Regional bomb-disposal and fire-investigation teams keep asking us for something to send up to a suspect car or into a damaged building before a person goes. I'd like you to design a small tracked inspection robot with a raised camera, worked by radio. We'd build about 20 a year. The stations have hand tools and a bench, no more, so a crew must be able to get at the battery and fuses with hex keys.

It travels standing up in a van bay 900 mm long, 600 wide and 850 high, and two people lift it in, so 30 kg at most. It has to do 4.5 km/h, turn on the spot on dry concrete, roll off a 100 mm kerb, and climb a 10 degree loading ramp and get over the crest. Rain and frost yes, wading no. Supply is 24 V with a rated draw of 530 W, and a charge has to last an hour with twenty minutes of hard driving in it.

The camera is fixed: about 150 long, 52 wide, 94 high, 0.3 kg, with a 1/4-20 socket. Allow another 0.3 kg beside it. Its lenses sit at least 500 mm off the floor, and it looks 150 degrees to either side, 25 down and 70 up. The satellite aerial is fixed too: 126 across, 280 g, 5/8-11 socket. The robot must know its heading, notice obstacles on every side, and feel a touch across its whole front before the body hits. Anyone beside it must be able to stop all motion by hand with the video still running, and letting go of the stop must not start anything. We have the usual machine-builder's shop, with printing, welding, machining and sheet work, and suppliers for castings, mouldings, extrusions, gears, coating and electronics.

# The design

**What the ground asks**

I size for 26 kg, below the 30 kg limit but above my 23 kg budget. Three cases matter.

- **Turning on the spot.** With axles 360 mm apart and wheels 424 mm apart, grip of 0.8 resists with 0.8 × 255 N × 0.18 m = 36.7 Nm. Each side then needs at most 36.7 / 0.424 × 0.095 = 8.2 Nm at the wheel.
- **The ramp.** Ten degrees needs only 44 N, or about 2.1 Nm a side. Turning sets the motor, not climbing.
- **The kerb.** A wheel with a quarter of the mass falls 100 mm and brings 6.4 J. If the tyre gives 10 mm, the peak is 2 × 6.4 / 0.010, or about 1,300 N, and the robot feels 20 g.

**Tracks for edges, tyres for roads**

Tracks alone would do the job, but a belt 7 mm thick over its cleats gives perhaps 3.5 mm in the same fall, which is 57 g at the camera. It would also wear on every metre of road. So I put a foam-filled tyre, 190 across, outside each end of each track. On flat ground the tracks run 9 mm clear. At a kerb or crest the edge meets a moving track instead of the hull, which lies 25 mm higher than the track's underside. Three rollers a side back up the lower run.

From the middle outwards come the hull to 104 mm at its rim, the track from 114 to 152 and the wheel from 164 to 260.

**Two long motors in a narrow hull**

A 200 W motor with brake, encoder and planetary gearbox is 145 mm long. Two on one axle, with their shafts, would need a hull far wider than 200 mm. One therefore drives the left rear wheel and the other the right front. The track drives the wheel at its other end, so all four pull.

At 40:1 and 82% efficiency the motor's 0.277 Nm becomes 9 Nm at 172 rpm. A 30:1 gearbox would give 6.8 Nm, short of the 8.2. The 0.4 Nm brake holds 16 Nm at the wheel.

Gearbox and drive shaft each have their own two bearings, so a rigid sleeve would make them fight. An Oldham coupling with a bronze disc takes up the offset.

**The wheel hangs on one bearing**

The two 6002 bearings sit 53 mm apart, and the wheel's middle is 55.5 mm beyond the outer one. That bearing sees 1,300 × 108.5 / 53 = 2,660 N in a kerb drop, against a static rating of 2,850 N. To get it that close, the housing's nose reaches into a recess in the hub. The shaft is hardened 420 stainless steel; at 15 mm diameter it bends with about 218 MPa.

**Keeping the track tight**

The track is natural rubber on an endless aramid band, with round teeth at 10 mm pitch and a guide rib. The 50-groove pulleys are acetal. Each idler's stub axle is pressed into an aluminium block with 14 mm of travel: 10 inwards to fit the track and 4 outwards to tighten it. An M6 jack screw pushes the block.

**A box that stays dry**

A bolted frame with panels would need sealant in every joint. I weld a tub instead: one bent 2 mm belly, two 3 mm sides and an 8 mm rim, all 5052 aluminium. The lid seats on metal and squeezes a foam gasket by a third. Pressed-in nuts and standoffs have closed ends, and the screws that pass through the walls or lid have sealing washers. A lip seal closes each drive, and a membrane breather evens out the pressure.

**The deck and its masts**

The upper frame is 20 x 20 slotted profile, 520 x 500, on four posts. It clears the tyres by 15 mm and lets sensors be moved. A bent case on the deck covers computer, radio and converters.

The compass sits on a PVC mast some 650 mm above the drive motors, held by non-magnetic screws. The satellite aerial has its own aluminium pole. The pole's foot is metal, because its two long screws clamp through it and must keep their preload in frost.

**Holding the camera without a brake**

Camera and extra load, 0.6 kg at about 80 mm from the tilt axis, need 0.47 Nm. A direct or belt drive would drop the head when power is cut. I use a worm and a 50-tooth bronze wheel on both axes. Its 3.6 degree lead angle is below the friction angle, 5.7 degrees at a friction of 0.1, so it holds by itself. A NEMA 17 stepper of 0.18 Nm gives 0.18 × 50 × 0.38 = 3.4 Nm at low speed; I rate the axis at 2 Nm. Pan turns in two 6805 bearings, tilt in two 6802.

A control cable through the pan spindle would twist 340 degrees in about 0.2 m. Each axis has a capsule slip ring in its hollow spindle instead, and the cable between them lies still. The camera's own data cable runs outside in a free loop.

**Seeing, feeling, stopping**

Fourteen sonars and two infrared rangers look forward, sideways and back. Two spring wires feel ahead.

The stop button, a self-holding relay and a watchdog relay lie in series. They feed the contactor, the brakes and both stepper drivers, so any one of them stops all four drives. The video runs on the separate electronics branch. Only a separate reset button pulls the relay in again.

**Making twenty a year**

Tooling must stay small. Plates are laser-cut and bent; shafts, hubs and pulleys are turned; tension blocks and worm brackets are milled. Covers and wheel rims are printed in nylon powder, with steel sleeves in the rims to take the screws' clamp. Only tracks and tyres get moulds. Motors, bearings, slip rings, battery and sensors are bought.

**Assembly and service**

Each drive is built on the bench as a cartridge and bolted in from outside. Hubs, tracks and wheels follow, then lid, frame, deck and head. To reach battery and fuses, a crew pulls one plug, takes out four screws and lifts off the whole deck; twelve more screws and the four posts free the lid. By its hexagon alone a post would need an 18 mm spanner, so each has a 5 mm cross hole in which the deck screws' own 4 mm key turns it. The hole lies 13.75 to 18.75 mm above the post's foot: the foot's thread is drilled 12.4 mm deep, measured to the drill's point so that no water gets through to the hull, and the screw from above ends at 22. The pack charges in place.

**Check against the brief**

- Size: met. 816 long over feelers and aerial, 532 wide over the mast, 768 high, in a bay of 900 x 600 x 850.
- Mass: met on paper. The pieces add up to about 26 kg against 30, but 3 above my budget, so it must be weighed.
- Speed: met, 6.2 km/h on wheels and 5.2 on tracks against 4.5.
- Radio: a 2.4 GHz modem and whip aerial are aboard. Their reach into a damaged building isn't shown and is to be tested.
- Turning on the spot: met at a grip of 0.8, with 9 Nm against 8.2. Grippier floors use the 14 Nm peak, enough up to a grip of about 1.3.
- Kerb: missed if one wheel lands alone; otherwise to be tested, with the hull's walls. On paper the outer drive bearing has 7% in hand if both wheels land together and the tyres give 10 mm; a wheel that lands alone can overload it, and an idler's outer bearing too. The outer bearing of every wheel, driven or idler, must be a larger one, sized for a wheel that takes the whole front's fall. A drive's inner bearing must match it, because the outer one goes in through its seat, and housings and hubs must grow round them; how pulleys and wheels then fit over the larger hubs has to be worked out.
- Ramp: torque met, 2.1 Nm a side against 9; passing the crest on the tracks is to be tested.
- Supply: met. Drives 480 W, stop loop 29 W and electronics 21 W make 530 W.
- Duration: 20 minutes at 530 W and 40 at 50 W use 210 of 288 Wh. Met on paper if the robot stands still for those 40; a cold battery gives less, so frost is to be tested.
- Camera: mount, height and tilt met. It sits on a 1/4-20 screw. Lenses at 564 and 598 mm when level, the lower one at about 520 when tilted fully down, against 500; 30 degrees down, 80 up, against 25 and 70. The pan axis turns 170 degrees either way, but whether the camera's outside cable follows that far is to be tested.
- Extra 0.3 kg: torque met, about 0.5 Nm against 2. Mount missed: it has none of its own and could only be strapped to the camera, so the camera plate must get a seat for it at the side.
- Aerial: met, on a 5/8-11 stud. Heading: compass accuracy to be tested.
- Obstacles on every side: missed for low ones, otherwise to be tested. Low ones ahead are left to the driving camera, those beside the robot can pass under the towers' sensors, which sit 337 mm up or higher, and those behind it under the rear sonars, 192 mm up. Rangers low on the nose, sides and tail must be added.
- Touch across the front: missed. The wires reach over 230 mm ahead of the wheels, but leave about 245 mm open between their tips and do not cover the right wheel. A sprung bar across the robot's whole width must replace them; how low it can hang and still clear kerb and ramp has to be worked out.
- Stop and restart: met by the circuit, to be proved on the first robot.
- Rain and frost: missed by the sonars, otherwise to be tested. The case sheds rain but is vented. The sonars' boards stand bare in the open, so sealed sonars must replace them.
- Hand tools: met in the hull, where hex keys of 4 and 2.5 mm open the way to the battery and the fuses. Open for the converters' own fuses: they are in the case, which comes off only after the head. They must move into the hull, unless you tell me that crews can do without them on site.

A full-speed crash carries 38 J and can dent an outer bearing or the hull's side, so both need checking afterwards.

The model that follows still has the two touch wires, the smaller bearings and the bare sonars, and lacks the low rangers and the seat for the extra load. All of these fall short of what you asked for, so all these changes must be made, and the converters' fuses settled, before I release the robot for building.

design.py (build123d, millimetres) builds the pieces and their assembly, and ends with product, the parts list, where each made piece names the folder of its shop programs. Its other words: bodies: what moves as one, the first standing still; joins: how the copies of a body hold; joints: a tree, each at 0 in the pose drawn; flexible: thin and springy; couples: gears, screws, belts and cables; rolls: how it runs on the floor; cables: drawn only; order: each copy with the way it comes from, and how far; show: about six seconds of the product at work; along: threaded on before the wire is fixed; yearly: how many are made in a year; spec: the ratings, loads, sizes and flows of such a product; drives: what moves each axis; tools: tool points with their payload. Part 1 of 4:

FILE: design.py
"""Tracked inspection robot with outer wheels, a sensor deck, a pan-tilt camera head and two masts. It drives toward -y; its left is +x."""
from collections import defaultdict
from contextlib import contextmanager
from math import asin, copysign, cos, degrees, pi, radians, sin, tan

from build123d import *


# Threads: size -> pitch, clearance hole; heads: size -> diameter, height, key
PITCH = {3: 0.5, 4: 0.7, 5: 0.8, 6: 1, 8: 1.25}
CLEAR = {3: 3.4, 4: 4.5, 5: 5.5, 6: 6.6, 8: 8.4}
CAP_HEAD = {3: (5.5, 3, 2.5), 4: (7, 4, 3), 5: (8.5, 5, 4), 8: (13, 8, 6)}
BUTTON_HEAD = {3: (5.7, 1.65, 2), 4: (7.6, 2.2, 2.5), 5: (9.5, 2.75, 3), 6.35: (11, 3.4, 4)}
HEX_HEAD = {6: (10, 4)}  # across flats, height
SUNK_HEAD = {3: (6.72, 1.86, 2), 4: (8.96, 2.48, 2.5)}
CLINCH = {3: (4.2, 6.3, 1.5), 4: (5.4, 7.9, 2)}  # shank, body, height
BLIND_NUT, BLIND_NUT_THREAD, STANDOFF_THREAD = [(6.4, 1), (8.7, 3.2), (6, 8)], 7.2, 5  # type B-M5, for a hole of 6.35 to 6.43; closed ends keep the hull tight
STANDOFF, STANDOFF_H = {3: 4.2, 4: 7.1}, 8
BEARINGS = {6002: (15, 32, 9), 6805: (25, 37, 7), 6802: (15, 24, 5), 6800: (10, 19, 5), 685: (5, 11, 5)}
CIRCLIPS = {24: (25.2, 1.3), 32: (33.7, 1.3), 37: (39, 1.6)}  # DIN 472: bore -> diameter and width of the groove
SMALL_KEY, HUB_KEY = (4, 12, 2.5), (5, 16, 3)  # DIN 6885: width, length, depth in the shaft
PIN_D, PANEL_THREAD, PANEL_HOLE, GROMMET_HOLE, BUSH_HOLE = 4, 22, 22.3, 18, 12
LEAD_IN, WASHER_T, KEY_FIT, SEAT_FIT, SHORT_THREAD, LONG_THREAD = 0.5, 1, 0.02, 0.01, 8, 10
EDGE_BREAK = 0.3  # the chamfer on the cut edges of the large plates and the case, which are drawn square

# Hull; heights count from the axles
BASE_Y, AXLE_Z, AXLE_Y = 18, 95, 180
HULL_X, HULL_Y, HULL_LOW, HULL_HIGH, HULL_CHINE = 100, 237, -57, 70, 38
SIDE_T, BELLY_T, RIM_T, RIM_W, WELD_LAND = 3, 2, 8, 20, 4
LID_T, GASKET, GASKET_GROOVE, GASKET_INSET, GASKET_R = 2, (4.4, 3), (5, 2), 4.5, 8  # width and height of foam and groove
LID_W, LID_L = 2 * (HULL_X + WELD_LAND), 2 * (HULL_Y + WELD_LAND)
LID_Z = HULL_HIGH + RIM_T
RAIL_X, FRAME_POST_Y = 91, 211
FRAME_POSTS = [(x, y) for y in (-FRAME_POST_Y, FRAME_POST_Y) for x in (-RAIL_X, RAIL_X)]
RIM_POSTS = [(x, y - BASE_Y) for x, y in FRAME_POSTS]
LID_SCREWS = [(x, y) for x in (-RAIL_X, RAIL_X) for y in (-144, -48, 48, 144)] + [(x, y) for x in (-55, 55) for y in (-228, 228)]
SEALING_WASHER = (4.3, 9, 0.8)  # bore, diameter, thickness
PANEL_Z, TAIL_HOLES, DECK_SOCKET = 48, (-50, 0, 50), (20, 120)  # the deck's plug stands in the open behind the deck
SHUNT, SHUNT_Z, SHUNT_SCREWS = (84, 36, 22), 8, [(-30, 0), (30, 0)]  # it lies flat on the tail wall, which takes its heat
TRAY_W, TRAY_L, TRAY_T, TRAY_LIP = 149, 280, 2, 16
TRAY_FEET = [(x, y) for x in (-64, 64) for y in (-55, 55)]
BATTERY, STRAP_X, STRAP_W, STRAP_T = (140, 96, 90), 45, 16, 1.2

# Running gear; steps are (diameter, length) outward, stations count from the hull's middle
MOTOR_AT, MOTOR_STEPS, MOTOR_PILOT, MOTOR_PCD = 60, [(36, 12), (42, 20), (45, 65), (52, 48)], 28, 42
MOTOR_BRACKET, MOTOR_BRACKET_BORE, BRACKET_PCD, BRACKET_CBORE = [(52, 26), (71, 6), (31.96, 6.8)], [(28.04, 38.8)], 62, (8, 5)
HOUSING_AT, HOUSING, HOUSING_BORE = 92, [(71.9, 8), (100, 8), (42, 38), (39, 24)], [(32.02, 69), (28, 9)]  # H7: the outer rings slide in, and float by 0.2 before the bracket's spigot
HOUSING_SEAT, HOUSING_PCD, ORING, ORING_GROOVE = 72, 88, (74, 2), (2.7, 1.55)
SHAFT_AT, SHAFT, SHAFT_KEYS = 81, [(11.98, 16), (15.01, 11), (19, 44), (15.01, 20), (14.98, 19.5)], (8, 101)
SEAL_SLEEVE, SEAL_SLEEVE_BORE = [(20, 11)], [(14.98, 11)]
COUPLING, COUPLING_BORE, COUPLING_SET_SCREW, SET_SCREW_L = [(26, 14)], [(12, 14)], 5.5, 4
COUPLING_DISC, COUPLING_DISC_BORE, DISC_SLOT, TENON_PLAY, DISC_FLOAT = [(26, 14)], [(13, 14)], (8, 5), 0.05, 0.5  # width and depth of the slots; end room at each face
DRIVE_BEARINGS, SEAL_AT, IDLER_BEARINGS = (99, 152), 162.5, (151, 182)
HUB_AT, HUB, PULLEY_PCD, WHEEL_PCD = 148, [(45.9, 4), (76, 8), (52, 36)], 64, 42
LIMITER, LIMITER_HOLE = (5.4, 8.08), 8  # bore and knurl of the steel sleeves that take the screws' clamp in the plastic webs
HUB_RECESS, HUB_SEAT, END_SCREW_ROOM = (41, 24), (15, 20), 12
DRIVE_HUB_BORE, IDLER_HUB_BORE, IDLER_CIRCLIP = [HUB_RECESS, HUB_SEAT, (32, 4)], [(26, 3), (31.98, 45)], 43
END_WASHER, END_WASHER_BORE, END_THREAD = [(19.5, 3)], [(5.5, 3)], 11
SPACER, SPACER_BORE = [(17.8, 13)], [(15.1, 13)]
IDLER_SPACER, IDLER_SPACER_BORE = [(17.8, 22)], [(15.1, 22)]
STUB, TENSION_BLOCK, STUB_SEAT, STUB_CBORE = [(24, 3), (20.04, 18), (19.5, 29.5), (14.99, 39.5)], (60, 104, 21), 20, (25, 3.5)
TENSION_SLOTS, TENSION_TRAVEL, TENSION_SET, TENSION_CORNER = [(x, y) for x in (-16, 16) for y in (-44, 44)], 14, 3, 6
TENSION_HOLES, TENSION_HOLE = [(x, y) for x in (-15, 15) for y in (-25, 25)], 22
JACK_BLOCK, JACK_X, JACK_SCREWS, JACK_L, JACK_OUT = (12, 36, 18), -85, [(0, -10), (0, 10)], 80, 9  # the jack screw passes between the wall and the idler's pulley
TRACK_X, TRACK_W, TRACK_PITCH, TRACK_T, TOOTH_R, GUIDE, CLEAT, CORD = 133, 38, 10, 4, 3, (6, 5), (10, 3), (36, 0.6)
PULLEY_TEETH, PULLEY_D, PULLEY_WEB, GROOVE_R, GUIDE_W, GUIDE_D = 50, 157.2, 6, 3.2, 8, 145
TRACK_PD, CORD_NOSE = PULLEY_TEETH * TRACK_PITCH / pi, 1.2
PULLEY, PULLEY_BORE, PULLEY_HOLES = [(PULLEY_D, TRACK_W)], [(138, TRACK_W - PULLEY_WEB), (46, PULLEY_WEB)], (106, 8, 22)
ROLLER_D, ROLLER_X, ROLLER_AT, ROLLER_GROOVE, ROLLER_HOLES = 64, (-68, 0, 68), 117, 58, (38, 6, 13)
ROLLER, ROLLER_BORE = [(20, 3), (ROLLER_D, 26), (20, 3)], [(12.2, 32)]
ROLLER_AXLE, ROLLER_AXLE_THREAD, BONDED_SEAL = [(28, 16.8), (12, 32.4)], 14.5, (8.7, 14, 1)
ROLLER_Y = TOOTH_R + (ROLLER_D - PULLEY_D) / 2
WHEEL_X, WHEEL_D, WHEEL_W, TYRE_W, TYRE_WALL, TYRE_SHOULDER = 212, 2 * AXLE_Z, 96, 92, 1.8, 20
LUGS, LUG_H, LUG_L, LUG_ROWS = 20, 4, 13, [(-48, -25), (-22, -1.5), (1.5, 22), (25, 48)]
WHEEL_RIM_D, WHEEL_RIM_WALL, WHEEL_LIP, WHEEL_WEB, WHEEL_PLATE = 120, 2.5, 2, PULLEY_WEB, (56, 2)

# Frame and deck
PROFILE, SLOT, SLOT_LIP, SLOT_ROOM, PROFILE_CORE, PROFILE_BORE, RAIL_THREAD = 20, 6.2, 1.8, 11, 7.8, 4.2, 14
RAIL_CBORE = (10, (PROFILE - PROFILE_CORE) / 2)  # the screws' heads seat on the profile's core
GUSSET, GUSSET_T, GUSSET_SCREW, GUSSET_TABS, SLOT_KEY = (28, 18), 4.5, 17, (7, 26), (6.1, 1.5)  # leg and width; tabs and keys lie in the slots
FRAME_W, FRAME_L, FRAME_TOP = 520, 500, 225
SIDE_X, END_Y, RAIL_Z, RAIL_L = (FRAME_W - PROFILE) / 2, (FRAME_L - PROFILE) / 2, FRAME_TOP - PROFILE / 2, FRAME_L - 2 * PROFILE
FRAME_POST, POST_RING, POST_RECESS, POST_STUD, STUD_OUT = (18, 30), (8, 2), (12, 1.5), 16, 7.4  # across flats and length of the hexagon
POST_CROSS_HOLE = (5, 16.25)  # diameter and height above the foot; it takes the 4 mm key of the deck's screws, and the foot's drilling ends 1.35 below it, point included
PORTAL_Y, PORTAL_SPAN, PORTAL_H, MAST_Y = -5, 104, 78, 22
PORTAL_POSTS = (PORTAL_Y - PORTAL_SPAN / 2, PORTAL_Y + PORTAL_SPAN / 2)
END_RAIL = (FRAME_W, dict.fromkeys((-SIDE_X, -RAIL_X, RAIL_X, SIDE_X), 1), False)  # length, cross holes with the side of their counterbore, tapped ends
SIDE_RAIL, DECK_RAIL, PORTAL_POST = (RAIL_L, dict.fromkeys(PORTAL_POSTS, 1), True), (RAIL_L, {-FRAME_POST_Y: None, FRAME_POST_Y: None}, True), (PORTAL_H, {}, True)
PORTAL_BAR = (PORTAL_SPAN + PROFILE, {-PORTAL_SPAN / 2: 1, MAST_Y - PORTAL_Y: -1, PORTAL_SPAN / 2: 1}, False)
DECK_X, DECK_FRONT, DECK_REAR, DECK_T, PLATE_T = 225, -229, 70, 2, 3
DECK_TOP = FRAME_TOP + DECK_T
CORNER, CORNER_T, CORNER_SCREWS = (68, 100), 5, [(205, -END_Y), (SIDE_X, -162)]
CASE_AT, CASE, CASE_T, CASE_FLANGE, CASE_SETBACK = (42, -80), (330, 250, 43), 1.5, 17, 60
CASE_RELIEF = 2 * CASE_T + 1
CASE_SCREWS = [(x, y) for x in (-175, 175) for y in (-50, 105)]
CASE_PORTS, CASE_PORT_Z, CASE_TOP_PORT = {"left": -85, "right": -45, "rear": (-120, 60, 110, -42)}, 22, (146, 80)
VENTS, VENT_BANKS = (4, 12, 4, 20), (-81, 9)  # count, pitch, width and height in each bank
LABEL, LABEL_AT = (106, 58, 0.5), (138, -168)
GUARD_X, GUARD_Y, GUARD_L, GUARD_H, GUARD_SCREWS = -232, -35, 220, 80, (-80, 80)
REAR_PLATE, REAR_SCREWS, REAR_SONARS, REAR_SONAR_DROP = (160, 46), (-40, 40), (-52, 52), 23
BUTTON_X, BUTTON_PLATE, BUTTON_SCREWS, BUTTONS = 36, (88, 82), [(-28, 0), (28, 0)], {"Stop button": (24, -50), "Reset button": (-24, -50)}  # behind the head

# Electronics; places are (x, y, turn) on the tray or the deck
BOARD, BOARD_HOLES, BOARD_HOLE = (64, 76, 1.6), [(x, y) for x in (-28, 28) for y in (-34, 34)], 3.2
TRAY_BOARDS = {"Motion board": (34, -99, 0), "Power board": (34, 99, 0)}
DECK_BOARDS = {"Sensor board": (-78, -128, 0), "Stepper board": (-42, -16, 0)}
EAR, EAR_T = 10, 2
TRAY_UNITS = {"Motor driver": ((56, 60, 24), (-34, -99, 90)), "Contactor": ((34, 30, 42), (-46, 99, 90)), "Fuse holder": ((44, 18, 22), (-14, 99, 90))}
DECK_UNITS = {"Computer": ((150, 96, 28), (110, -127, 0)), "Converter 12 V": ((44, 28, 14), (44, -48, 0)), "Converter 5 V": ((44, 28, 14), (44, 4, 0)),
              "Satellite receiver": ((50, 26, 14), (146, -50, 0)), "Radio": ((50, 26, 14), (146, -12, 0))}
SOCKETS = {
    "Power board": {"supply": (-24, 18), "deck": (-24, 2), "coil": (-25, -13), "motion": (0, -32), "stop": (0, 32), "left brake": (26, 18), "right brake": (26, -18)},
    "Motion board": {"supply": (0, 32), "driver": (-26, -14), "deck": (-26, 12), "left encoder": (26, 14), "right encoder": (26, -14)},
    "Sensor board": {"supply": (0, 32), "left tower": (26, -14), "right tower": (26, 14), "rear": (-26, 19), "compass": (-26, 2), "right whisker": (17, -32), "left whisker": (-26, -19), "computer": (-17, -32)},
    "Stepper board": {"supply": (10, 31), "signals": (0, -32), "pan motor": (26, -17), "pan home": (26, 0), "head": (-26, 0)},
}

# Sensors
TOWER_AT, TOWER_POST, POST_THREAD, TOWER_LEGS = (215, -176), [(12, 76)], 11, [(0, 0), (13, 0)]  # the second post keeps the fan from turning
FACET, FAN_T, FAN_H, FAN_FOOT, FAN_LEVELS = 34, 3, 112, 24, (31, 81)
TOWER_SLEEVE, TOWER_SLEEVE_BORE = [(12, FAN_H - 2 * FAN_T)], [(6, FAN_H - 2 * FAN_T)]
SONAR, SONAR_LIFT, SONAR_SCREWS, SONAR_PLUG, CAN, CAN_Y = (23, 46, 1.6), 3.4, [(-8, 0), (8, 0)], -13, (16, 12), 13
SWITCH, SWITCH_HOLE, SWITCH_SOCKET = (14, 31, 8.5), 25, 14
LEFT_SWITCH, RIGHT_SWITCH, RIGHT_SWITCH_TURN = (SIDE_X, -218), (-RAIL_X, -223.5), -24
WHISKER_D, WHISKER_ROOT, WHISKER_R, WHISKER_ARC, WHISKER_TIP = 1.6, 30, 300, 47, 8

# Head; a gear frame has its z along the axis and z = 0 on the gear side of its plate
PAN_Y, PAN_POSE, PAN_RANGE, TILT_RANGE, OVERRUN = -16, 25, 170, (-30, 80), 3
PEDESTAL, PEDESTAL_R, PEDESTAL_EDGE, COVER_WALL = (224, 116, 52), 35, 14, 2.5
ROOF_LAP, COVER_GASKET, COVER_COLLAR, PLUG_HOLE = (9, 7), (1, 5), (56.4, 62, 8), 10  # the foam's reach outside and inside the cover's outline; the collar's bore, diameter and depth
TURRET_RING, TURRET_GROOVE = (52, 2.5), (52.4, 13, 3.3)  # O-ring bore and cord; root, height and width of its groove
PEDESTAL_TOP, PEDESTAL_POSTS, PEDESTAL_SCREWS = 324, [(x, y) for x in (-RAIL_X, RAIL_X) for y in (-26, 26)], [(-84, 0), (84, 0)]
PEDESTAL_POST = (12, 77)  # across flats and length of the hexagon
PAN_PLATE, GEAR_PLATE_T, SPIGOT_L, LOW_BEARING, FLANGE_T = (204, 80), 6, 4, 7, 7
TURRET, TURRET_BORE, TURRET_PCD, TURRET_SEAT = [(35.96, SPIGOT_L), (56, 66)], [(32, 5), (36.98, 65)], 47, 36
BARREL, BARREL_BORE, BARREL_PCD, BARREL_SEAT = [(23.96, SPIGOT_L), (36, 28)], [(20, 5), (23.99, 27)], 30, 24
BEARING_SUNK, STOP_PIN_DOWN, PAN_STOP_R, TILT_STOP_R = 4, 15, 33, 23
STOP_POST, STOP_THREAD, STOP_PIN_L = [(10, 7), (6, 19)], 7, 16
SPINDLE_END, SPINDLE_NOSE, SPINDLE_KEY, CABLE_BORE, NOSE_RELIEF = -33, (12, 8), 17.5, 7, (10.4, 6, 2)
SLIP_RING, ROTOR_D, ROTOR_FLATS, ROTOR_OUT, ROTOR_LEADS_D, ROTOR_LEADS_R = (7.9, 16), 4, 3, 3, 2.5, 9  # a capsule in the nose of each spindle
NOSE_BORE = [(8, SLIP_RING[1]), (CABLE_BORE, 30)]
STAY_W, STAY_T, STAY_PLAY, STAY_SCREWS, STAY_THREAD = 9, 1.5, 0.3, [(-6, 0), (6, 0)], 5.5
SPINDLE, SPINDLE_BORE, SPINDLE_PCD = [SPINDLE_NOSE, (15, 32.5), (24.99, 60.5), (28, 5), (44, FLANGE_T)], [*NOSE_BORE, (19, 67)], 36
TILT_AXLE, TILT_AXLE_BORE, TILT_AXLE_PCD = [SPINDLE_NOSE, (14.99, 55), (17.5, 5), (34, FLANGE_T)], [*NOSE_BORE, (9, 29)], 25
HEAD_CABLE_D, BUSH_BORE, BUSH_D = 4, 3.5, 13  # the bushes press on sheath and hole, and keep rain out of both spindles
PAN_SPACER, PAN_SPACER_BORE, THRUST_SLEEVE = [(28, 47)], [(25.1, 47)], [(28, 13)]
MODULE, WHEEL_TEETH, WORM_PD, BACKLASH, WORM_Z = 0.8, 50, 12.8, 0.03, -21.5  # the backlash is cut into the worm alone: 0.09 degrees at the head
WORM_X, WORM_LEAD = (MODULE * WHEEL_TEETH + WORM_PD) / 2, pi * MODULE
WORM_WHEEL, WORM_WHEEL_BORE, INDEX_HOLE = [(MODULE * (WHEEL_TEETH + 2), 8), (22, 11.5)], [(15.03, 19.5)], [(-6, 14)]
WORM_START, WORM = -22, [(5.005, 5), (6.8, 10), (WORM_PD + 2 * MODULE, 14), (10, 6), (12.5, 8.5), (10.005, 5)]
WORM_SOCKET, WORM_SET_SCREW, WORM_FILLET = (5, 14.5), 40, 0.8
WORM_SHIM, PILOT_DEPTH = (16, 22, 0.5), 3  # DIN 988: bore, diameter, thickness; it lies under the motor's pilot, clear of the recess's floor
STEPPER, STEPPER_L, STEPPER_PILOT, STEPPER_HOLES = 42, 25, 22, [(x, y) for x in (-15.5, 15.5) for y in (-15.5, 15.5)]  # NEMA 17 face
CHEEK_Y, CHEEK_T, FAR_CHEEK_Y, FAR_CHEEK_T, BRACKET_W, BRACKET_FOOT, FAR_CHEEK_H = 29, 7, -25, 8, 20, 10, 12.5
BRACKET_SCREWS, HOME_AT, BRACKET_THREAD, FAR_CHEEK_HOLE = [(WORM_X, -21), (WORM_X, 25)], (-6, 34), 8, 9
MESH_HOLE, HOME_PEGS, PEG_HOLE = 3.8, [(0, -8), (0, 6)], 2  # the worm's bracket slides 0.4 each way to set the mesh
YOKE_Z, YOKE_X, YOKE_W, YOKE_H, YOKE_T, TILT_Y, TILT_Z, TILT_PLATE_X = 384, 52, 84, 186, 4, 15, 494, 6
TILT_BOX, TILT_BOX_AT, TILT_BOX_R, TILT_BOX_EDGE = (77, 90, 50), (13.5, 16), (18, 24, 22, 12), 10
TILT_COVER_SCREWS, TILT_LUG, LUG_SCREWS, SPOTTER_AT = [(-16, -20), (-14, 50), (44, -16)], 27, (-3, 10, 23), (7.5, -20)
CAMERA_X, CAMERA_PLATE, CAMERA_PLATE_AT, CAMERA_SCREW_Y, CAMERA_STRAPS = -10, (50, 98, 4), -3, -25, (-43, -6)
CAMERA_ROWS = [(-54, 52, 0, 92), (6, 52, 0, 92), (36, 50, 18, 84), (60, 44, 30, 79)]  # y, width, bottom, top
CAMERA_R, CAMERA_LENSES, LENS_D, CAMERA_PLUG, EYEPIECE_Z = 13, (39, 73), 25, (-25, 66), 57

# Masts
POLE_X, POLE_FOOT, POLE_SCREWS, TUBE_D, TUBE_WALL, TUBE_PLUG = -185, (68, 60, 42), [(-25, 0), (25, 0)], 32, 2, 27.6
POLE_FOOT_CORNER, POLE_FOOT_EDGE, POLE_FOOT_BORE = 8, 2, 34
POLE_FLANGE, POLE_FLANGE_BORE, POLE_L = [(66, 8), (TUBE_PLUG, 30)], [(20, 38)], 230
POLE_HEAD, STUD_PITCH, STUD_RELIEF = [(TUBE_PLUG, 25), (56, 6), (15.875, 22)], 25.4 / 11, (12.6, 31, 5)  # 5/8-11 UNC antenna stud
DOME_D, DOME_H = 126, 109
MAST_FOOT, MAST_L, MAST_SCREW_Z, MAST_PORT, COMPASS_L = [(TUBE_D, 4 + SLOT_KEY[1]), (TUBE_PLUG, 40)], 438, 22, (60, 8), 36
MAST_CAP, CAP_ROOF, CAP_BORE, CAP_SCREW_DOWN, CAP_SCREW_TURNS = [(38, 46)], 3, 32.2, 7, (180, 270)
MAST_HOLES = [(MAST_SCREW_Z, 0, CLEAR[4]), (MAST_PORT[0], 90, MAST_PORT[1]), *[(MAST_L - CAP_SCREW_DOWN, turn, CLEAR[4]) for turn in CAP_SCREW_TURNS]]
WHIP_D, WHIP_L, WHIP_Z, WHIP_TURN, BAND_Z, BAND_W = 8, 135, 515, 195, 528, 20

UP, DOWN = (Align.CENTER, Align.CENTER, Align.MIN), (Align.CENTER, Align.CENTER, Align.MAX)
CENTRE = [(0, 0)]


def length(steps):
    return sum(run for _, run in steps)


def ring(pcd, count=4, start=0):
    """Points on a bolt circle."""
    return [(pcd / 2 * cos(radians(start + 360 * k / count)), pcd / 2 * sin(radians(start + 360 * k / count))) for k in range(count)]


def moved(place, points):
    return [tuple((place * Pos(*p)).position)[:2] for p in points]


def spot(x, y, turn):
    return Pos(x, y) * Rot(0, 0, turn)


def facing(origin, z_dir, x_dir):
    return Plane(origin, x_dir=x_dir, z_dir=z_dir).location


def top(z):
    return Pos(0, 0, z)


def under(z):
    return Pos(0, 0, z) * Rot(180, 0, 0)


def radial(r, z, turn=0):
    return Rot(0, 0, turn) * facing((r, 0, z), (1, 0, 0), (0, 1, 0))


def ears(size):
    return [(s * (size[0] + EAR) / 2, 0) for s in (-1, 1)]


def contour(steps, side=1):
    """(radius, z) along a turned outside (side 1) or bore (side -1), with a lead-in on each edge that stands out."""
    points, z = [], 0
    for k, (d, run) in enumerate(steps):
        rises = [side * (d - steps[j][0]) / 2 if 0 <= j < len(steps) else d for j in (k - 1, k + 1)]
        first, last = [0 if rise < 0.8 else LEAD_IN if rise > 2 and d > 30 else 0.3 for rise in rises]
        points += [(d / 2 - side * first, z), (d / 2, z + first), (d / 2, z + run - last), (d / 2 - side * last, z + run)]
        z += run
    return list(dict.fromkeys(points))


def half_section(steps, bore=None):
    inside = contour(bore, -1) if bore else [(0, 0), (0, length(steps))]
    with BuildSketch(Plane.XZ) as s:
        Polygon(*contour(steps), *inside[::-1], align=None)
    return s.sketch


def bent_section(plane, middle, t):
    """The section of a sheet along its middle line, bent at an inside radius of one thickness."""
    line = [Vector(p) for p in middle]
    ways = [(b - a).normalized() for a, b in zip(line, line[1:])]
    pairs = list(zip([ways[0], *ways], [*ways, ways[-1]]))
    mitres = [Vector(-(a + b).Y, (a + b).X) * (t / 2 / (1 + a.dot(b))) for a, b in pairs]
    with BuildSketch(plane) as s:
        Polygon(*[p - m for p, m in zip(line, mitres)], *[p + m for p, m in zip(line, mitres)][::-1], align=None)
        for p, m, (a, b) in list(zip(line, mitres, pairs))[1:-1]:
            inward = m if a.cross(b).Z > 0 else -m
            fillet(s.vertices().sort_by_distance(p + inward)[0], t)
            fillet(s.vertices().sort_by_distance(p - inward)[0], 2 * t)
    return s.sketch


def holes(face, points, d, depth):
    with Locations(*[face * Pos(*p) for p in points]):
        Cylinder(d / 2, depth, align=DOWN, mode=Mode.SUBTRACT)


def tapped(face, points, m, depth):
    """Blind threads, drilled three pitches deeper."""
    holes(face, points, m, depth)
    holes(face, points, m - PITCH[m], depth + 3 * PITCH[m])


def countersunk(face, points, m, depth):
    holes(face, points, CLEAR[m], depth)
    mouth = round(SUNK_HEAD[m][0], 1) / 2
    with Locations(*[face * Pos(*p) for p in points]):
        Cone(0, mouth, mouth, align=DOWN, mode=Mode.SUBTRACT)


def groove(root, z, width, outside):
    with BuildSketch(Plane.XZ) as s:
        with Locations((root / 2, z)):
            Rectangle((outside - root) / 2 + 1, width, align=Align.MIN)
    revolve(s.sketch, Axis.Z, mode=Mode.SUBTRACT)


def keyseat(key, d, z):
    with BuildSketch(Plane.YZ.offset(d / 2 - key[2])) as s:
        with Locations((0, z)):
            SlotOverall(key[1], key[0] - KEY_FIT, rotation=90)
    extrude(s.sketch, key[0], mode=Mode.SUBTRACT)


def keyway_top(key, d):
    return d / 2 + key[0] - key[2] + 0.3


def keyway(key, d, run):
    Box(keyway_top(key, d), key[0], run, align=(Align.MIN, Align.CENTER, Align.MIN), mode=Mode.SUBTRACT)


def hexagon(across, z=0):
    with BuildSketch(Plane.XY.offset(z)) as s:
        RegularPolygon(across / 2, 6, major_radius=False)
    return s.sketch


def panel(w, h, r, at=(0, 0), z=0):
    with BuildSketch(Plane.XY.offset(z)) as s:
        with Locations(at):
            RectangleRounded(w, h, r)
    return s.sketch


NOSE, TAIL = facing((0, -HULL_Y, PANEL_Z), (0, -1, 0), (1, 0, 0)), facing((0, HULL_Y, PANEL_Z), (0, 1, 0), (1, 0, 0))
SHUNT_FACE = facing((0, HULL_Y, SHUNT_Z), (0, 1, 0), (1, 0, 0))
TOWER_TURNS = {s: Rot(0, 0, s * 45 - 90) for s in (1, -1)}
GUSSET_FACES = [Pos(GUSSET_SCREW, 0) * Rot(0, 0, 90), radial(0, GUSSET_SCREW)]
TENSION_SCREWS = moved(Pos(TENSION_SET - AXLE_Y, 0), TENSION_SLOTS)
SIDE_NUTS = moved(Pos(AXLE_Y, 0), ring(HOUSING_PCD)) + TENSION_SCREWS + moved(Pos(JACK_X, 0), JACK_SCREWS)
FAN_APOTHEM = FACET / 2 / tan(pi / 8)
FACETS = {(turn, z): Pos(FAN_FOOT - FAN_APOTHEM, 0) * radial(FAN_APOTHEM + FAN_T / 2, z, turn) for turn in range(-90, 91, 45) for z in FAN_LEVELS[abs(turn) == 90:]}
REAR_SPOTS = [spot(x, -REAR_SONAR_DROP, 90 if x < 0 else -90) for x in REAR_SONARS]
PORTS = [facing((-CASE[0] / 2, CASE_PORTS["left"], CASE_PORT_Z), (-1, 0, 0), (0, 1, 0)), facing((CASE[0] / 2, CASE_PORTS["right"], CASE_PORT_Z), (1, 0, 0), (0, 1, 0)),
         *[facing((x, CASE[1] / 2, CASE_PORT_Z), (0, 1, 0), (1, 0, 0)) for x in CASE_PORTS["rear"]], Pos(*CASE_TOP_PORT, CASE[2])]
PAN_GEAR_TURN = Rot(0, 0, -90)
TILT_PIN_TURN = 90 + sum(TILT_RANGE) / 2
TURRET_SCREWS, BARREL_SCREWS = ring(TURRET_PCD, start=45), ring(BARREL_PCD, start=TILT_PIN_TURN - 45)
TILT_STOP_SPREAD = (TILT_RANGE[1] - TILT_RANGE[0]) / 2 + OVERRUN + degrees(asin((PIN_D + STOP_POST[1][0]) / 2 / TILT_STOP_R))
TILT_STOPS = [ring(2 * TILT_STOP_R, 1, 90 + s * TILT_STOP_SPREAD)[0] for s in (-1, 1)]
CHEEK = facing((YOKE_X, TILT_Y, TILT_Z - YOKE_Z), (1, 0, 0), (0, 0, -1))
LUG_FACE = facing((-TILT_LUG, 0, GEAR_PLATE_T / 2), (-1, 0, 0), (0, 1, 0))
LUG_HOLES = [(TILT_PLATE_X + GEAR_PLATE_T / 2 - CAMERA_X, TILT_Y + y) for y in LUG_SCREWS]
SPOTTER = facing((SPOTTER_AT[0], TILT_BOX_AT[1] - TILT_BOX[1] / 2, SPOTTER_AT[1]), (0, -1, 0), (1, 0, 0))
BRACKET_SOLE = facing((0, -WORM_Z, 0), (0, 1, 0), (0, 0, 1))
STAY_Y = FAR_CHEEK_Y + FAR_CHEEK_T / 2
STAY_SEAT = facing((0, -FAR_CHEEK_H, STAY_Y), (0, -1, 0), (1, 0, 0))


# ---- Hull

def make_hull_belly():
    y, z = HULL_Y - BELLY_T / 2, HULL_LOW + BELLY_T / 2
    half = [(y - HULL_CHINE, z), (y, z + HULL_CHINE), (y, HULL_HIGH)]
    with BuildPart() as p:
        extrude(bent_section(Plane.YZ, [(-a, b) for a, b in half[::-1]] + half, BELLY_T), HULL_X - SIDE_T, both=True)
        holes(NOSE, CENTRE, PANEL_HOLE, BELLY_T)
        holes(TAIL, [(x, 0) for x in TAIL_HOLES], PANEL_HOLE, BELLY_T)  # IEC 60947-5-1 panel holes
        holes(SHUNT_FACE, SHUNT_SCREWS, CLEAR[4], BELLY_T)
        holes(under(HULL_LOW), TRAY_FEET, STANDOFF[4], BELLY_T)
    return p.part


def make_hull_side():
    with BuildPart() as p:
        with BuildSketch() as s:
            with Locations((0, HULL_HIGH)):
                Rectangle(LID_L, HULL_HIGH - HULL_LOW + WELD_LAND, align=(Align.CENTER, Align.MAX))
            chamfer(s.vertices().group_by(Axis.Y)[0], HULL_CHINE + 3)
            fillet(s.vertices().sort_by(Axis.Y)[:4], 9)
        extrude(amount=SIDE_T)
        holes(top(SIDE_T), [(AXLE_Y, 0)], HOUSING_SEAT, SIDE_T)
        holes(top(SIDE_T), SIDE_NUTS, BLIND_NUT[0][0], SIDE_T)
        holes(top(SIDE_T), [(x, ROLLER_Y) for x in ROLLER_X], CLEAR[8], SIDE_T)
    return p.part


def gasket_band(width):
    w, run = LID_W - 2 * GASKET_INSET, LID_L - 2 * GASKET_INSET
    with BuildSketch() as s:
        RectangleRounded(w + width, run + width, GASKET_R + width / 2)
        RectangleRounded(w - width, run - width, GASKET_R - width / 2, mode=Mode.SUBTRACT)
    return s.sketch


def make_hull_rim():
    """The lid seats on it metal to metal, and squeezes the foam in the groove by a third."""
    with BuildPart() as p:
        extrude(panel(LID_W, LID_L, 4), RIM_T)
        extrude(panel(LID_W - 2 * RIM_W, LID_L - 2 * RIM_W, 8), RIM_T, mode=Mode.SUBTRACT)
        extrude(top(RIM_T) * gasket_band(GASKET_GROOVE[0]), -GASKET_GROOVE[1], mode=Mode.SUBTRACT)
        holes(top(RIM_T), LID_SCREWS, 4, RIM_T)
        holes(top(RIM_T), RIM_POSTS, 5, RIM_T)
    return p.part


def make_lid_gasket():
    with BuildPart() as p:
        extrude(gasket_band(GASKET[0]), GASKET[1])
    return p.part


def make_hull_lid():
    with BuildPart() as p:
        extrude(panel(LID_W, LID_L, 4), LID_T)
        holes(top(LID_T), LID_SCREWS, CLEAR[4], LID_T)
        holes(top(LID_T), RIM_POSTS, CLEAR[5], LID_T)
        holes(Pos(0, -BASE_Y, LID_T), [DECK_SOCKET], PANEL_HOLE, LID_T)
    return p.part


def electronics_holes(boards, units, t):
    holes(top(t), [q for at in boards.values() for q in moved(spot(*at), BOARD_HOLES)], STANDOFF[3], t)
    holes(top(t), [q for size, at in units.values() for q in moved(spot(*at), ears(size))], CLINCH[3][0], t)


def make_tray():
    x, z = (TRAY_W - TRAY_T) / 2, TRAY_T / 2
    with BuildPart() as p:
        extrude(bent_section(Plane.XZ, [(-x, TRAY_LIP), (-x, z), (x, z), (x, TRAY_LIP)], TRAY_T), TRAY_L / 2, both=True)
        with BuildSketch():
            with GridLocations(2 * STRAP_X, BATTERY[1] + 4, 2, 2):
                SlotCenterToCenter(STRAP_W + 1, 4)
        extrude(amount=TRAY_T, mode=Mode.SUBTRACT)
        holes(top(TRAY_T), TRAY_FEET, CLEAR[4], TRAY_T)
        electronics_holes(TRAY_BOARDS, TRAY_UNITS, TRAY_T)
    return p.part


def make_board():
    """The bare outline that the four circuit boards share."""
    with BuildPart() as p:
        Box(*BOARD, align=UP)
        holes(top(BOARD[2]), BOARD_HOLES, BOARD_HOLE, BOARD[2])
    return p.part


# ---- Running gear

def make_motor_bracket():
    face = length(MOTOR_BRACKET[:2])
    with BuildPart() as p:
        revolve(half_section(MOTOR_BRACKET, MOTOR_BRACKET_BORE), Axis.Z)
        holes(top(face), ring(MOTOR_PCD), CLEAR[4], face)
        holes(top(face), ring(MOTOR_PCD), *BRACKET_CBORE)
        holes(top(face), ring(BRACKET_PCD, start=45), CLEAR[4], MOTOR_BRACKET[1][1])
    return p.part


def make_bearing_housing():
    """Its nose reaches into the drive hub, and carries the outer bearing close to the wheel."""
    with BuildPart() as p:
        revolve(half_section(HOUSING, HOUSING_BORE), Axis.Z)
        with BuildSketch(Plane.XY.offset(HOUSING[0][1])):
            Circle(ORING[0] / 2 + ORING_GROOVE[0])
            Circle(ORING[0] / 2, mode=Mode.SUBTRACT)
        extrude(amount=ORING_GROOVE[1], mode=Mode.SUBTRACT)
        holes(top(length(HOUSING[:2])), ring(HOUSING_PCD), CLEAR[5], HOUSING[1][1])
        tapped(under(0), ring(BRACKET_PCD, start=45), 4, LONG_THREAD)
    return p.part


def make_drive_shaft():
    with BuildPart() as p:
        revolve(half_section(SHAFT), Axis.Z)
        keyseat(SMALL_KEY, COUPLING_BORE[0][0], SHAFT_KEYS[0])
        keyseat(HUB_KEY, HUB_SEAT[0], SHAFT_KEYS[1])
        tapped(top(length(SHAFT)), CENTRE, 5, END_THREAD)
    return p.part


def make_coupling():
    """One of the two hubs of an Oldham coupling; its tenon lies in line with the key, and a set screw on the key holds it endwise."""
    d, run = COUPLING[0]
    with BuildPart() as p:
        with BuildSketch(Plane.YZ) as s:
            Rectangle(2 * d, run - DISC_SLOT[1], align=(Align.CENTER, Align.MIN))
            Rectangle(DISC_SLOT[0] - TENON_PLAY, run, align=(Align.CENTER, Align.MIN))
            chamfer(s.vertices().group_by(Axis.Y)[-1], LEAD_IN)
        extrude(amount=d, both=True)
        revolve(half_section(COUPLING, COUPLING_BORE), Axis.Z, mode=Mode.INTERSECT)
        keyway(SMALL_KEY, *COUPLING_BORE[0])
        holes(radial(d / 2, COUPLING_SET_SCREW), CENTRE, 3, d / 2)
    return p.part


def make_coupling_disc():
    """It slides on the hubs' tenons in two crossed slots, packed with MoS2 grease, and so takes up the offset between gearbox and drive shaft."""
    d, run = COUPLING_DISC[0]
    with BuildPart() as p:
        revolve(half_section(COUPLING_DISC, COUPLING_DISC_BORE), Axis.Z)
        with Locations(under(0), top(run) * Rot(0, 0, 90)):
            Box(2 * d, *DISC_SLOT, align=DOWN, mode=Mode.SUBTRACT)
    return p.part


def hub(bore):
    revolve(half_section(HUB, bore), Axis.Z)
    holes(top(length(HUB[:2])), ring(PULLEY_PCD, start=45), 5, HUB[1][1])
    tapped(top(length(HUB)), ring(WHEEL_PCD), 5, END_THREAD)


def make_drive_hub():
    with BuildPart() as p:
        hub(DRIVE_HUB_BORE)
        keyway(HUB_KEY, HUB_SEAT[0], length(DRIVE_HUB_BORE[:2]))
    return p.part


def make_idler_hub():
    with BuildPart() as p:
        hub(IDLER_HUB_BORE)
        holes(under(IDLER_CIRCLIP), CENTRE, *CIRCLIPS[32])
    return p.part


def make_stub_axle():
    with BuildPart() as p:
        revolve(half_section(STUB), Axis.Z)
        tapped(top(length(STUB)), CENTRE, 5, END_THREAD)
    return p.part


def make_round(steps, bore=None):
    """Spacers, washers and posts: nothing but their turned steps."""
    with BuildPart() as p:
        revolve(half_section(steps, bore), Axis.Z)
    return p.part


def make_end_washer():
    return make_round(END_WASHER, END_WASHER_BORE)


def make_seal_sleeve():
    """The lip seal runs on it, and the end screw clamps the hub through it and the bearing's inner ring against the shaft's collar."""
    return make_round(SEAL_SLEEVE, SEAL_SLEEVE_BORE)


def make_bearing_spacer():
    return make_round(SPACER, SPACER_BORE)


def make_idler_spacer():
    return make_round(IDLER_SPACER, IDLER_SPACER_BORE)


def make_tension_block():
    """Its four screws lie outside the hub's flange, where a key reaches each through a window of wheel and pulley; the wheel turns by hand once its brake is lifted."""
    with BuildPart() as p:
        with BuildSketch():
            RectangleRounded(*TENSION_BLOCK[:2], TENSION_CORNER)
            Circle(STUB_SEAT / 2, mode=Mode.SUBTRACT)
            with Locations(*TENSION_SLOTS):
                SlotCenterToCenter(TENSION_TRAVEL, CLEAR[5], mode=Mode.SUBTRACT)
        extrude(amount=TENSION_BLOCK[2])
        holes(under(0), CENTRE, *STUB_CBORE)
        holes(under(0), TENSION_HOLES, TENSION_HOLE, TENSION_BLOCK[2])
    return p.part


def make_jack_block():
    """The head and the lock nut of its screw lie in the open between the wheels."""
    with BuildPart() as p:
        Box(*JACK_BLOCK, align=UP)
        holes(top(JACK_BLOCK[2]), JACK_SCREWS, CLEAR[5], JACK_BLOCK[2])
        holes(radial(JACK_BLOCK[0] / 2, JACK_OUT), CENTRE, 6, JACK_BLOCK[0])
    return p.part


def make_pulley():
    with BuildPart() as p:
        revolve(half_section(PULLEY, PULLEY_BORE), Axis.Z)
        groove(GUIDE_D, (TRACK_W - GUIDE_W) / 2, GUIDE_W, PULLEY_D)
        holes(top(TRACK_W), ring(PULLEY_D, PULLEY_TEETH, 90), 2 * GROOVE_R, TRACK_W)
        holes(top(TRACK_W), ring(*PULLEY_HOLES[:2]), PULLEY_HOLES[2], PULLEY_WEB)
        holes(top(TRACK_W), ring(PULLEY_PCD, start=45), LIMITER_HOLE, PULLEY_WEB)
    return p.part


def make_roller_axle():
    with BuildPart() as p:
        revolve(half_section(ROLLER_AXLE), Axis.Z)
        tapped(under(0), CENTRE, 8, ROLLER_AXLE_THREAD)
        tapped(top(length(ROLLER_AXLE)), CENTRE, 5, END_THREAD)
    return p.part


def make_roller():
    with BuildPart() as p:
        revolve(half_section(ROLLER, ROLLER_BORE), Axis.Z)
        groove(ROLLER_GROOVE, TRACK_X - ROLLER_AT - GUIDE_W / 2, GUIDE_W, ROLLER_D)
        holes(top(length(ROLLER[:2])), ring(*ROLLER_HOLES[:2]), ROLLER_HOLES[2], ROLLER[1][1])
    return p.part


def make_track_cord():
    """The endless band that carries the track's pull; it is stretched over noses in the mould, which hold it on the pitch line."""
    with BuildPart() as p:
        with BuildSketch():
            SlotCenterToCenter(2 * AXLE_Y, TRACK_PD + CORD[1])
            SlotCenterToCenter(2 * AXLE_Y, TRACK_PD - CORD[1], mode=Mode.SUBTRACT)
        extrude(amount=CORD[0] / 2, both=True)
    return p.part


def make_track():
    """An endless belt with round teeth and a guide rib inside, and a cleat over every second tooth; the mould's noses leave a notch between the teeth."""
    r = PULLEY_D / 2
    half = [Pos(x, r) for x in range(-AXLE_Y, AXLE_Y, TRACK_PITCH // 2)]
    half += [Pos(AXLE_Y, 0) * Rot(0, 0, -180 * k / PULLEY_TEETH) * Pos(0, r) for k in range(PULLEY_TEETH)]
    whole = half + [Rot(0, 0, 180) * place for place in half]
    teeth, lands = whole[::2], whole[1::2]
    with BuildPart() as p:
        with BuildSketch(mode=Mode.PRIVATE) as notches:
            with Locations(*lands):
                Rectangle(CORD_NOSE, TRACK_T)
            SlotCenterToCenter(2 * AXLE_Y, TRACK_PD - CORD[1], mode=Mode.INTERSECT)
        with BuildSketch():
            SlotCenterToCenter(2 * AXLE_Y, PULLEY_D + 2 * TRACK_T)
            SlotCenterToCenter(2 * AXLE_Y, PULLEY_D, mode=Mode.SUBTRACT)
            add(notches.sketch, mode=Mode.SUBTRACT)
            with Locations(*teeth):
                Circle(TOOTH_R)
            with Locations(*[place * Pos(0, TRACK_T) for place in teeth[::2]]):
                Rectangle(CLEAT[0], 2 * CLEAT[1])
        extrude(amount=TRACK_W / 2, both=True)
        with BuildSketch():
            SlotCenterToCenter(2 * AXLE_Y, PULLEY_D + TRACK_T)
            SlotCenterToCenter(2 * AXLE_Y, PULLEY_D - 2 * GUIDE[1], mode=Mode.SUBTRACT)
        extrude(amount=GUIDE[0] / 2, both=True)
        add(make_track_cord(), mode=Mode.SUBTRACT)
    return p.part


def tyre_section(grow):
    """The carcass from the rim outward, grown or shrunk by so much."""
    with BuildSketch(Plane.XZ) as s:
        with Locations((WHEEL_RIM_D / 2, 0)):
            Rectangle((WHEEL_D - WHEEL_RIM_D) / 2 - LUG_H + grow, TYRE_W + 2 * grow, align=(Align.MIN, Align.CENTER))
        fillet(s.vertices().group_by(Axis.X)[-1], TYRE_SHOULDER + grow)
    return s.sketch


def make_tyre():
    with BuildPart() as p:
        for row, (low, high) in enumerate(LUG_ROWS):
            with BuildSketch(Plane.XY.offset(low)):
                with PolarLocations(WHEEL_D / 2 + 1, LUGS, 90 + 180 / LUGS * (row % 2)):
                    Rectangle(TYRE_SHOULDER + 2, LUG_L, align=(Align.MAX, Align.CENTER))
            extrude(amount=high - low)
        revolve(tyre_section(LUG_H), Axis.Z, mode=Mode.INTERSECT)
        revolve(tyre_section(0), Axis.Z)
        revolve(tyre_section(-TYRE_WALL), Axis.Z, mode=Mode.SUBTRACT)
    return p.part


def make_wheel_rim():
    web, inside = HUB_AT + length(HUB) - WHEEL_X, WHEEL_RIM_D / 2 - WHEEL_RIM_WALL
    with BuildPart() as p:
        Cylinder(WHEEL_RIM_D / 2 + WHEEL_LIP, WHEEL_W)
        groove(WHEEL_RIM_D, -TYRE_W / 2, TYRE_W, WHEEL_D)
        Cylinder(inside, WHEEL_W, mode=Mode.SUBTRACT)
        with Locations(top(web)):
            Cylinder(inside, WHEEL_WEB, align=UP)
            Cylinder(HUB[2][0] / 2 + 4, 6, align=DOWN)
        holes(top(web), CENTRE, HUB[2][0] + 0.4, 6)
        holes(top(web + WHEEL_WEB), CENTRE, END_SCREW_ROOM, WHEEL_WEB)  # for the head of the axle's end screw, under the wheel plate
        holes(top(web + WHEEL_WEB), ring(WHEEL_PCD), LIMITER_HOLE, WHEEL_WEB)
        holes(top(web + WHEEL_WEB), ring(87, PULLEY_HOLES[1]), 20, WHEEL_WEB)  # in line with those of the pulley
    return p.part


def make_wheel_plate():
    with BuildPart() as p:
        Cylinder(WHEEL_PLATE[0] / 2, WHEEL_PLATE[1], align=UP)
        holes(top(WHEEL_PLATE[1]), ring(WHEEL_PCD), CLEAR[5], WHEEL_PLATE[1])
    return p.part


# ---- Frame, deck and sensors

def profile_outline():
    """The 20 x 20 profile with four slots of size 6."""
    half, core, lip = PROFILE / 2, PROFILE_CORE / 2, PROFILE / 2 - SLOT_LIP
    flank = [(core, core - 1.1), (SLOT_ROOM / 2 + 1.1, SLOT_ROOM / 2), (lip, SLOT_ROOM / 2), (lip, SLOT / 2), (half, SLOT / 2), (half, half - 0.8)]
    face = [(x, -y) for x, y in flank[::-1]] + flank
    return [q for turn in range(0, 360, 90) for q in moved(Rot(0, 0, turn), face)]

def make_rail(run, cross_holes, tapped_ends):
    with BuildPart() as p:
        with BuildSketch():
            Polygon(*profile_outline(), align=None)
            Circle(PROFILE_BORE / 2, mode=Mode.SUBTRACT)
        extrude(amount=run / 2, both=True)
        for z, side in cross_holes.items():
            holes(radial(PROFILE / 2, z), CENTRE, CLEAR[5], PROFILE)
            if side:
                holes(radial(PROFILE / 2, z, 90 - 90 * side), CENTRE, *RAIL_CBORE)
        if tapped_ends:
            holes(top(run / 2), CENTRE, 5, RAIL_THREAD)
            holes(under(-run / 2), CENTRE, 5, RAIL_THREAD)
    return p.part


def hex_post(across, run):
    extrude(hexagon(across), run)
    tapped(top(run), CENTRE, 5, POST_THREAD)
    tapped(under(0), CENTRE, 5, LONG_THREAD)


def make_frame_post():
    """The thread in its foot is blind, and an O-ring there closes the lid's hole; the upper thread runs out into a cross hole, in which a hex key turns the post."""
    with BuildPart() as p:
        hex_post(*FRAME_POST)
        holes(under(0), CENTRE, *POST_RECESS)
        holes(radial(FRAME_POST[0] / 2, POST_CROSS_HOLE[1], 90), CENTRE, POST_CROSS_HOLE[0], FRAME_POST[0])
    return p.part


def make_deck():
    x, y = FRAME_W / 2 - CORNER[0] - 2, CORNER[1] - FRAME_L / 2 + 2
    half = [(x, DECK_FRONT), (x, y), (DECK_X, y), (DECK_X, DECK_REAR)]
    with BuildPart() as p:
        with BuildSketch() as s:
            Polygon(*half, *[(-a, b) for a, b in half[::-1]], align=None)
            fillet(s.vertices(), 4)
        extrude(amount=DECK_T)
        holes(top(DECK_T), FRAME_POSTS[:2] + moved(Pos(0, PAN_Y), PEDESTAL_POSTS), CLEAR[5], DECK_T)
        holes(Pos(*CASE_AT, DECK_T), CASE_SCREWS, CLINCH[4][0], DECK_T)
        holes(top(DECK_T), [RIGHT_SWITCH], CLEAR[5], DECK_T)
        electronics_holes(DECK_BOARDS, DECK_UNITS, DECK_T)
    return p.part


def make_case():
    """It sheds rain and breathes through its rear slots; its walls stand on the deck, and step over the left corner plate."""
    (w, run, h), t = CASE, CASE_T
    x, y, z, foot, short = (w - t) / 2, (run - t) / 2, h - t / 2, w / 2 + CASE_FLANGE, CASE_RELIEF
    with BuildPart() as p:
        extrude(bent_section(Plane.XZ, [(-foot, t / 2), (-x, t / 2), (-x, z), (x, z), (x, t / 2), (foot, t / 2)], t), run / 2 - short, both=True)
        extrude(bent_section(Plane.YZ, [(-y, 0), (-y, z), (y, z), (y, 0)], t), w / 2 - short, both=True)
        with Locations((0, -y), (0, y)):
            Box(w, t, h - short, align=UP)
        with Locations((FRAME_W / 2 - CORNER[0] - 2 - CASE_AT[0], -run / 2)):
            Box(CORNER[0], 2 * CASE_SETBACK, short, align=(Align.MIN, Align.CENTER, Align.MIN), mode=Mode.SUBTRACT)
        extrude(panel(PEDESTAL[0] - 2 * ROOF_LAP[0], PEDESTAL[1] - 2 * ROOF_LAP[1], PEDESTAL_R - ROOF_LAP[0], (-CASE_AT[0], PAN_Y - CASE_AT[1]), h), -t, mode=Mode.SUBTRACT)
        with BuildSketch(Plane.XZ.offset(-run / 2)):
            with Locations(*[(bank, CASE_PORT_Z - 2) for bank in VENT_BANKS]):
                with GridLocations(VENTS[1], 0, VENTS[0], 1):
                    SlotOverall(VENTS[3], VENTS[2], rotation=90)
        extrude(amount=t, mode=Mode.SUBTRACT)
        holes(top(t), CASE_SCREWS, CLEAR[4], t)
        for port in PORTS:
            holes(port, CENTRE, GROMMET_HOLE, t)
    return p.part


def make_label():
    with BuildPart() as p:
        extrude(panel(*LABEL[:2], 2), LABEL[2])
    return p.part


def make_corner_plate():
    """Its origin is the foot of the sensor tower."""
    face = Pos(-TOWER_AT[0], -TOWER_AT[1], CORNER_T)
    with BuildPart() as p:
        extrude(panel(*CORNER, 4, moved(face, [((FRAME_W - CORNER[0]) / 2, (CORNER[1] - FRAME_L) / 2)])[0]), CORNER_T)
        holes(face, [*CORNER_SCREWS, LEFT_SWITCH], CLEAR[5], CORNER_T)
        holes(TOWER_TURNS[1] * top(CORNER_T), TOWER_LEGS, CLEAR[5], CORNER_T)
    return p.part


def make_side_guard():
    with BuildPart() as p:
        extrude(bent_section(Plane.XZ, [(-FRAME_W / 2 - GUARD_X, PLATE_T / 2), (0, PLATE_T / 2), (0, GUARD_H)], PLATE_T), GUARD_L / 2, both=True)
        fillet(p.edges().filter_by(Axis.X).group_by(Axis.Z)[-1], 6)
        holes(top(PLATE_T), [(-SIDE_X - GUARD_X, y) for y in GUARD_SCREWS], CLEAR[5], PLATE_T)
    return p.part


def make_rear_plate():
    with BuildPart() as p:
        extrude(panel(*REAR_PLATE, 4, (0, (PROFILE - REAR_PLATE[1]) / 2)), PLATE_T)
        holes(top(PLATE_T), [(x, 0) for x in REAR_SCREWS], CLEAR[5], PLATE_T)
        for place in REAR_SPOTS:
            holes(place * top(PLATE_T), SONAR_SCREWS, 3, PLATE_T)
            holes(place * top(PLATE_T), [(0, SONAR_PLUG)], 14, PLATE_T)
    return p.part


def make_button_plate():
    """It carries the stop and the reset button face up above the frame; its origin lies on the rear rail."""
    with BuildPart() as p:
        extrude(panel(*BUTTON_PLATE, 6, (0, (PROFILE - BUTTON_PLATE[1]) / 2)), CORNER_T)
        holes(top(CORNER_T), BUTTON_SCREWS, CLEAR[5], CORNER_T)
        holes(top(CORNER_T), BUTTONS.values(), PANEL_HOLE, CORNER_T)  # IEC 60947-5-1 panel holes
    return p.part


def make_tower_post():
    with BuildPart() as p:
        revolve(half_section(TOWER_POST), Axis.Z)
        tapped(top(length(TOWER_POST)), CENTRE, 5, POST_THREAD)
        tapped(under(0), CENTRE, 5, POST_THREAD)
    return p.part


def make_tower_sleeve():
    return make_round(TOWER_SLEEVE, TOWER_SLEEVE_BORE)


def make_sensor_fan():
    """Five fixed facets; one long screw clamps its two lugs and the sleeve between them to one post, and a short one, reached through the upper lug, holds it on the other."""
    corners = moved(Pos(FAN_FOOT - FAN_APOTHEM, 0), ring(FACET / sin(pi / 8), 8, -112.5)[:6])
    low = 2 * FAN_T + 2
    with BuildPart() as p:
        extrude(bent_section(Plane.XY.offset(low), corners, FAN_T), FAN_H - 2 * low)
        for turn in (-45, 45):
            with Locations(Pos(FAN_FOOT - FAN_APOTHEM, 0) * Rot(0, 0, turn) * Pos(0, copysign(FACET - 2.5, turn))):
                Box(3 * FAN_APOTHEM, FACET, sum(FAN_LEVELS) / 2, align=UP, mode=Mode.SUBTRACT)
        extrude(bent_section(Plane.XZ, [(-9, FAN_T / 2), (FAN_FOOT, FAN_T / 2), (FAN_FOOT, FAN_H - FAN_T / 2), (-9, FAN_H - FAN_T / 2)], FAN_T), 10, both=True)
        holes(top(FAN_H), TOWER_LEGS, CLEAR[5], FAN_H)
        for face in FACETS.values():
            holes(face, SONAR_SCREWS, 3, FAN_T)
            holes(face, [(0, SONAR_PLUG), (0, -SONAR_PLUG)], 12, FAN_T)
    return p.part


def whisker_path():
    with BuildLine() as path:
        root = Line((0, 0), (0, -WHISKER_ROOT))
        bow = JernArc(root @ 1, root % 1, WHISKER_R, WHISKER_ARC)
        Line(bow @ 1, bow @ 1 + (bow % 1) * WHISKER_TIP)
    return path.wire()


def make_whisker():
    with BuildPart() as p:
        with BuildSketch(Plane.XZ):
            Circle(WHISKER_D / 2)
        sweep(path=whisker_path())
    return p.part


# ---- Head

def make_pedestal_post():
    with BuildPart() as p:
        hex_post(*PEDESTAL_POST)
    return p.part


def make_pedestal_gasket():
    """It sticks to the case round the opening in its roof; the cover's skirt squeezes it by a third."""
    with BuildPart() as p:
        for grow, mode in ((COVER_GASKET[0], Mode.ADD), (-COVER_GASKET[1], Mode.SUBTRACT)):
            extrude(panel(PEDESTAL[0] + 2 * grow, PEDESTAL[1] + 2 * grow, PEDESTAL_R + grow), GASKET[1], mode=mode)
    return p.part


def make_pedestal_cover():
    w, run, h = PEDESTAL
    boss = PEDESTAL_TOP - DECK_TOP - PEDESTAL_POST[1] - GEAR_PLATE_T
    with BuildPart() as p:
        extrude(panel(w, run, PEDESTAL_R), -h)
        fillet(p.edges().group_by(Axis.Z)[-1], PEDESTAL_EDGE)
        offset(amount=-COVER_WALL, openings=p.faces().sort_by(Axis.Z)[0])
        with Locations(*PEDESTAL_SCREWS):
            Cylinder(7, boss, align=DOWN)
        holes(top(0), PEDESTAL_SCREWS, SEALING_WASHER[1] + 1, boss - 4)
        holes(top(0), PEDESTAL_SCREWS, CLEAR[4], boss)
        Cylinder(COVER_COLLAR[1] / 2, COVER_COLLAR[2], align=DOWN)
        holes(top(0), CENTRE, COVER_COLLAR[0], COVER_COLLAR[2])
        chamfer(p.edges().filter_by(GeomType.CIRCLE).sort_by_distance((0, 0, -COVER_COLLAR[2]))[0], 1)
        holes(top(0), PEDESTAL_POSTS, PLUG_HOLE, COVER_WALL)  # plugged; the head's four screws come out through them, so that it lifts off whole
    return p.part


def gear_plate_holes(turn, seat):
    face = turn * top(GEAR_PLATE_T)
    holes(face, CENTRE, seat, GEAR_PLATE_T)
    holes(face, BRACKET_SCREWS, MESH_HOLE, GEAR_PLATE_T)
    holes(face, [HOME_AT], 3, GEAR_PLATE_T)
    holes(face * Pos(*HOME_AT), HOME_PEGS, PEG_HOLE, GEAR_PLATE_T)


def make_pan_plate():
    with BuildPart() as p:
        with BuildSketch():
            RectangleRounded(*PAN_PLATE, 14)
            with GridLocations(120, 0, 2, 1):
                RectangleRounded(30, 48, 8, mode=Mode.SUBTRACT)
        extrude(amount=GEAR_PLATE_T)
        gear_plate_holes(PAN_GEAR_TURN, TURRET_SEAT)
        countersunk(under(0), ring(TURRET_PCD, start=45), 4, GEAR_PLATE_T)
        holes(top(GEAR_PLATE_T), PEDESTAL_POSTS, CLEAR[5], GEAR_PLATE_T)
        holes(top(GEAR_PLATE_T), PEDESTAL_SCREWS, 4, GEAR_PLATE_T)
    return p.part


def bearing_barrel(steps, bore, screws, m):
    revolve(half_section(steps, bore), Axis.Z)
    holes(under(length(steps) - BEARING_SUNK), CENTRE, *CIRCLIPS[round(bore[1][0])])
    holes(radial(steps[1][0] / 2, length(steps) - STOP_PIN_DOWN), CENTRE, PIN_D, steps[1][0] / 2)
    tapped(under(SPIGOT_L), screws, m, SHORT_THREAD)


def make_turret():
    with BuildPart() as p:
        bearing_barrel(TURRET, TURRET_BORE, TURRET_SCREWS, 4)
        groove(*TURRET_GROOVE, TURRET[1][0])
    return p.part


def make_tilt_barrel():
    with BuildPart() as p:
        bearing_barrel(BARREL, BARREL_BORE, BARREL_SCREWS, 3)
    return p.part


def spindle(steps, bore, pcd):
    revolve(half_section(steps, bore), Axis.Z)
    groove(*NOSE_RELIEF, steps[0][0])
    keyseat(SMALL_KEY, WORM_WHEEL_BORE[0][0], SPINDLE_KEY)
    holes(top(length(steps)), ring(pcd, start=45), 4, FLANGE_T)


def make_pan_spindle():
    with BuildPart() as p:
        spindle(SPINDLE, SPINDLE_BORE, SPINDLE_PCD)
    return p.part


def make_tilt_axle():
    with BuildPart() as p:
        spindle(TILT_AXLE, TILT_AXLE_BORE, TILT_AXLE_PCD)
    return p.part


def make_pan_spacer():
    return make_round(PAN_SPACER, PAN_SPACER_BORE)


def make_thrust_sleeve():
    return make_round(THRUST_SLEEVE, SPACER_BORE)
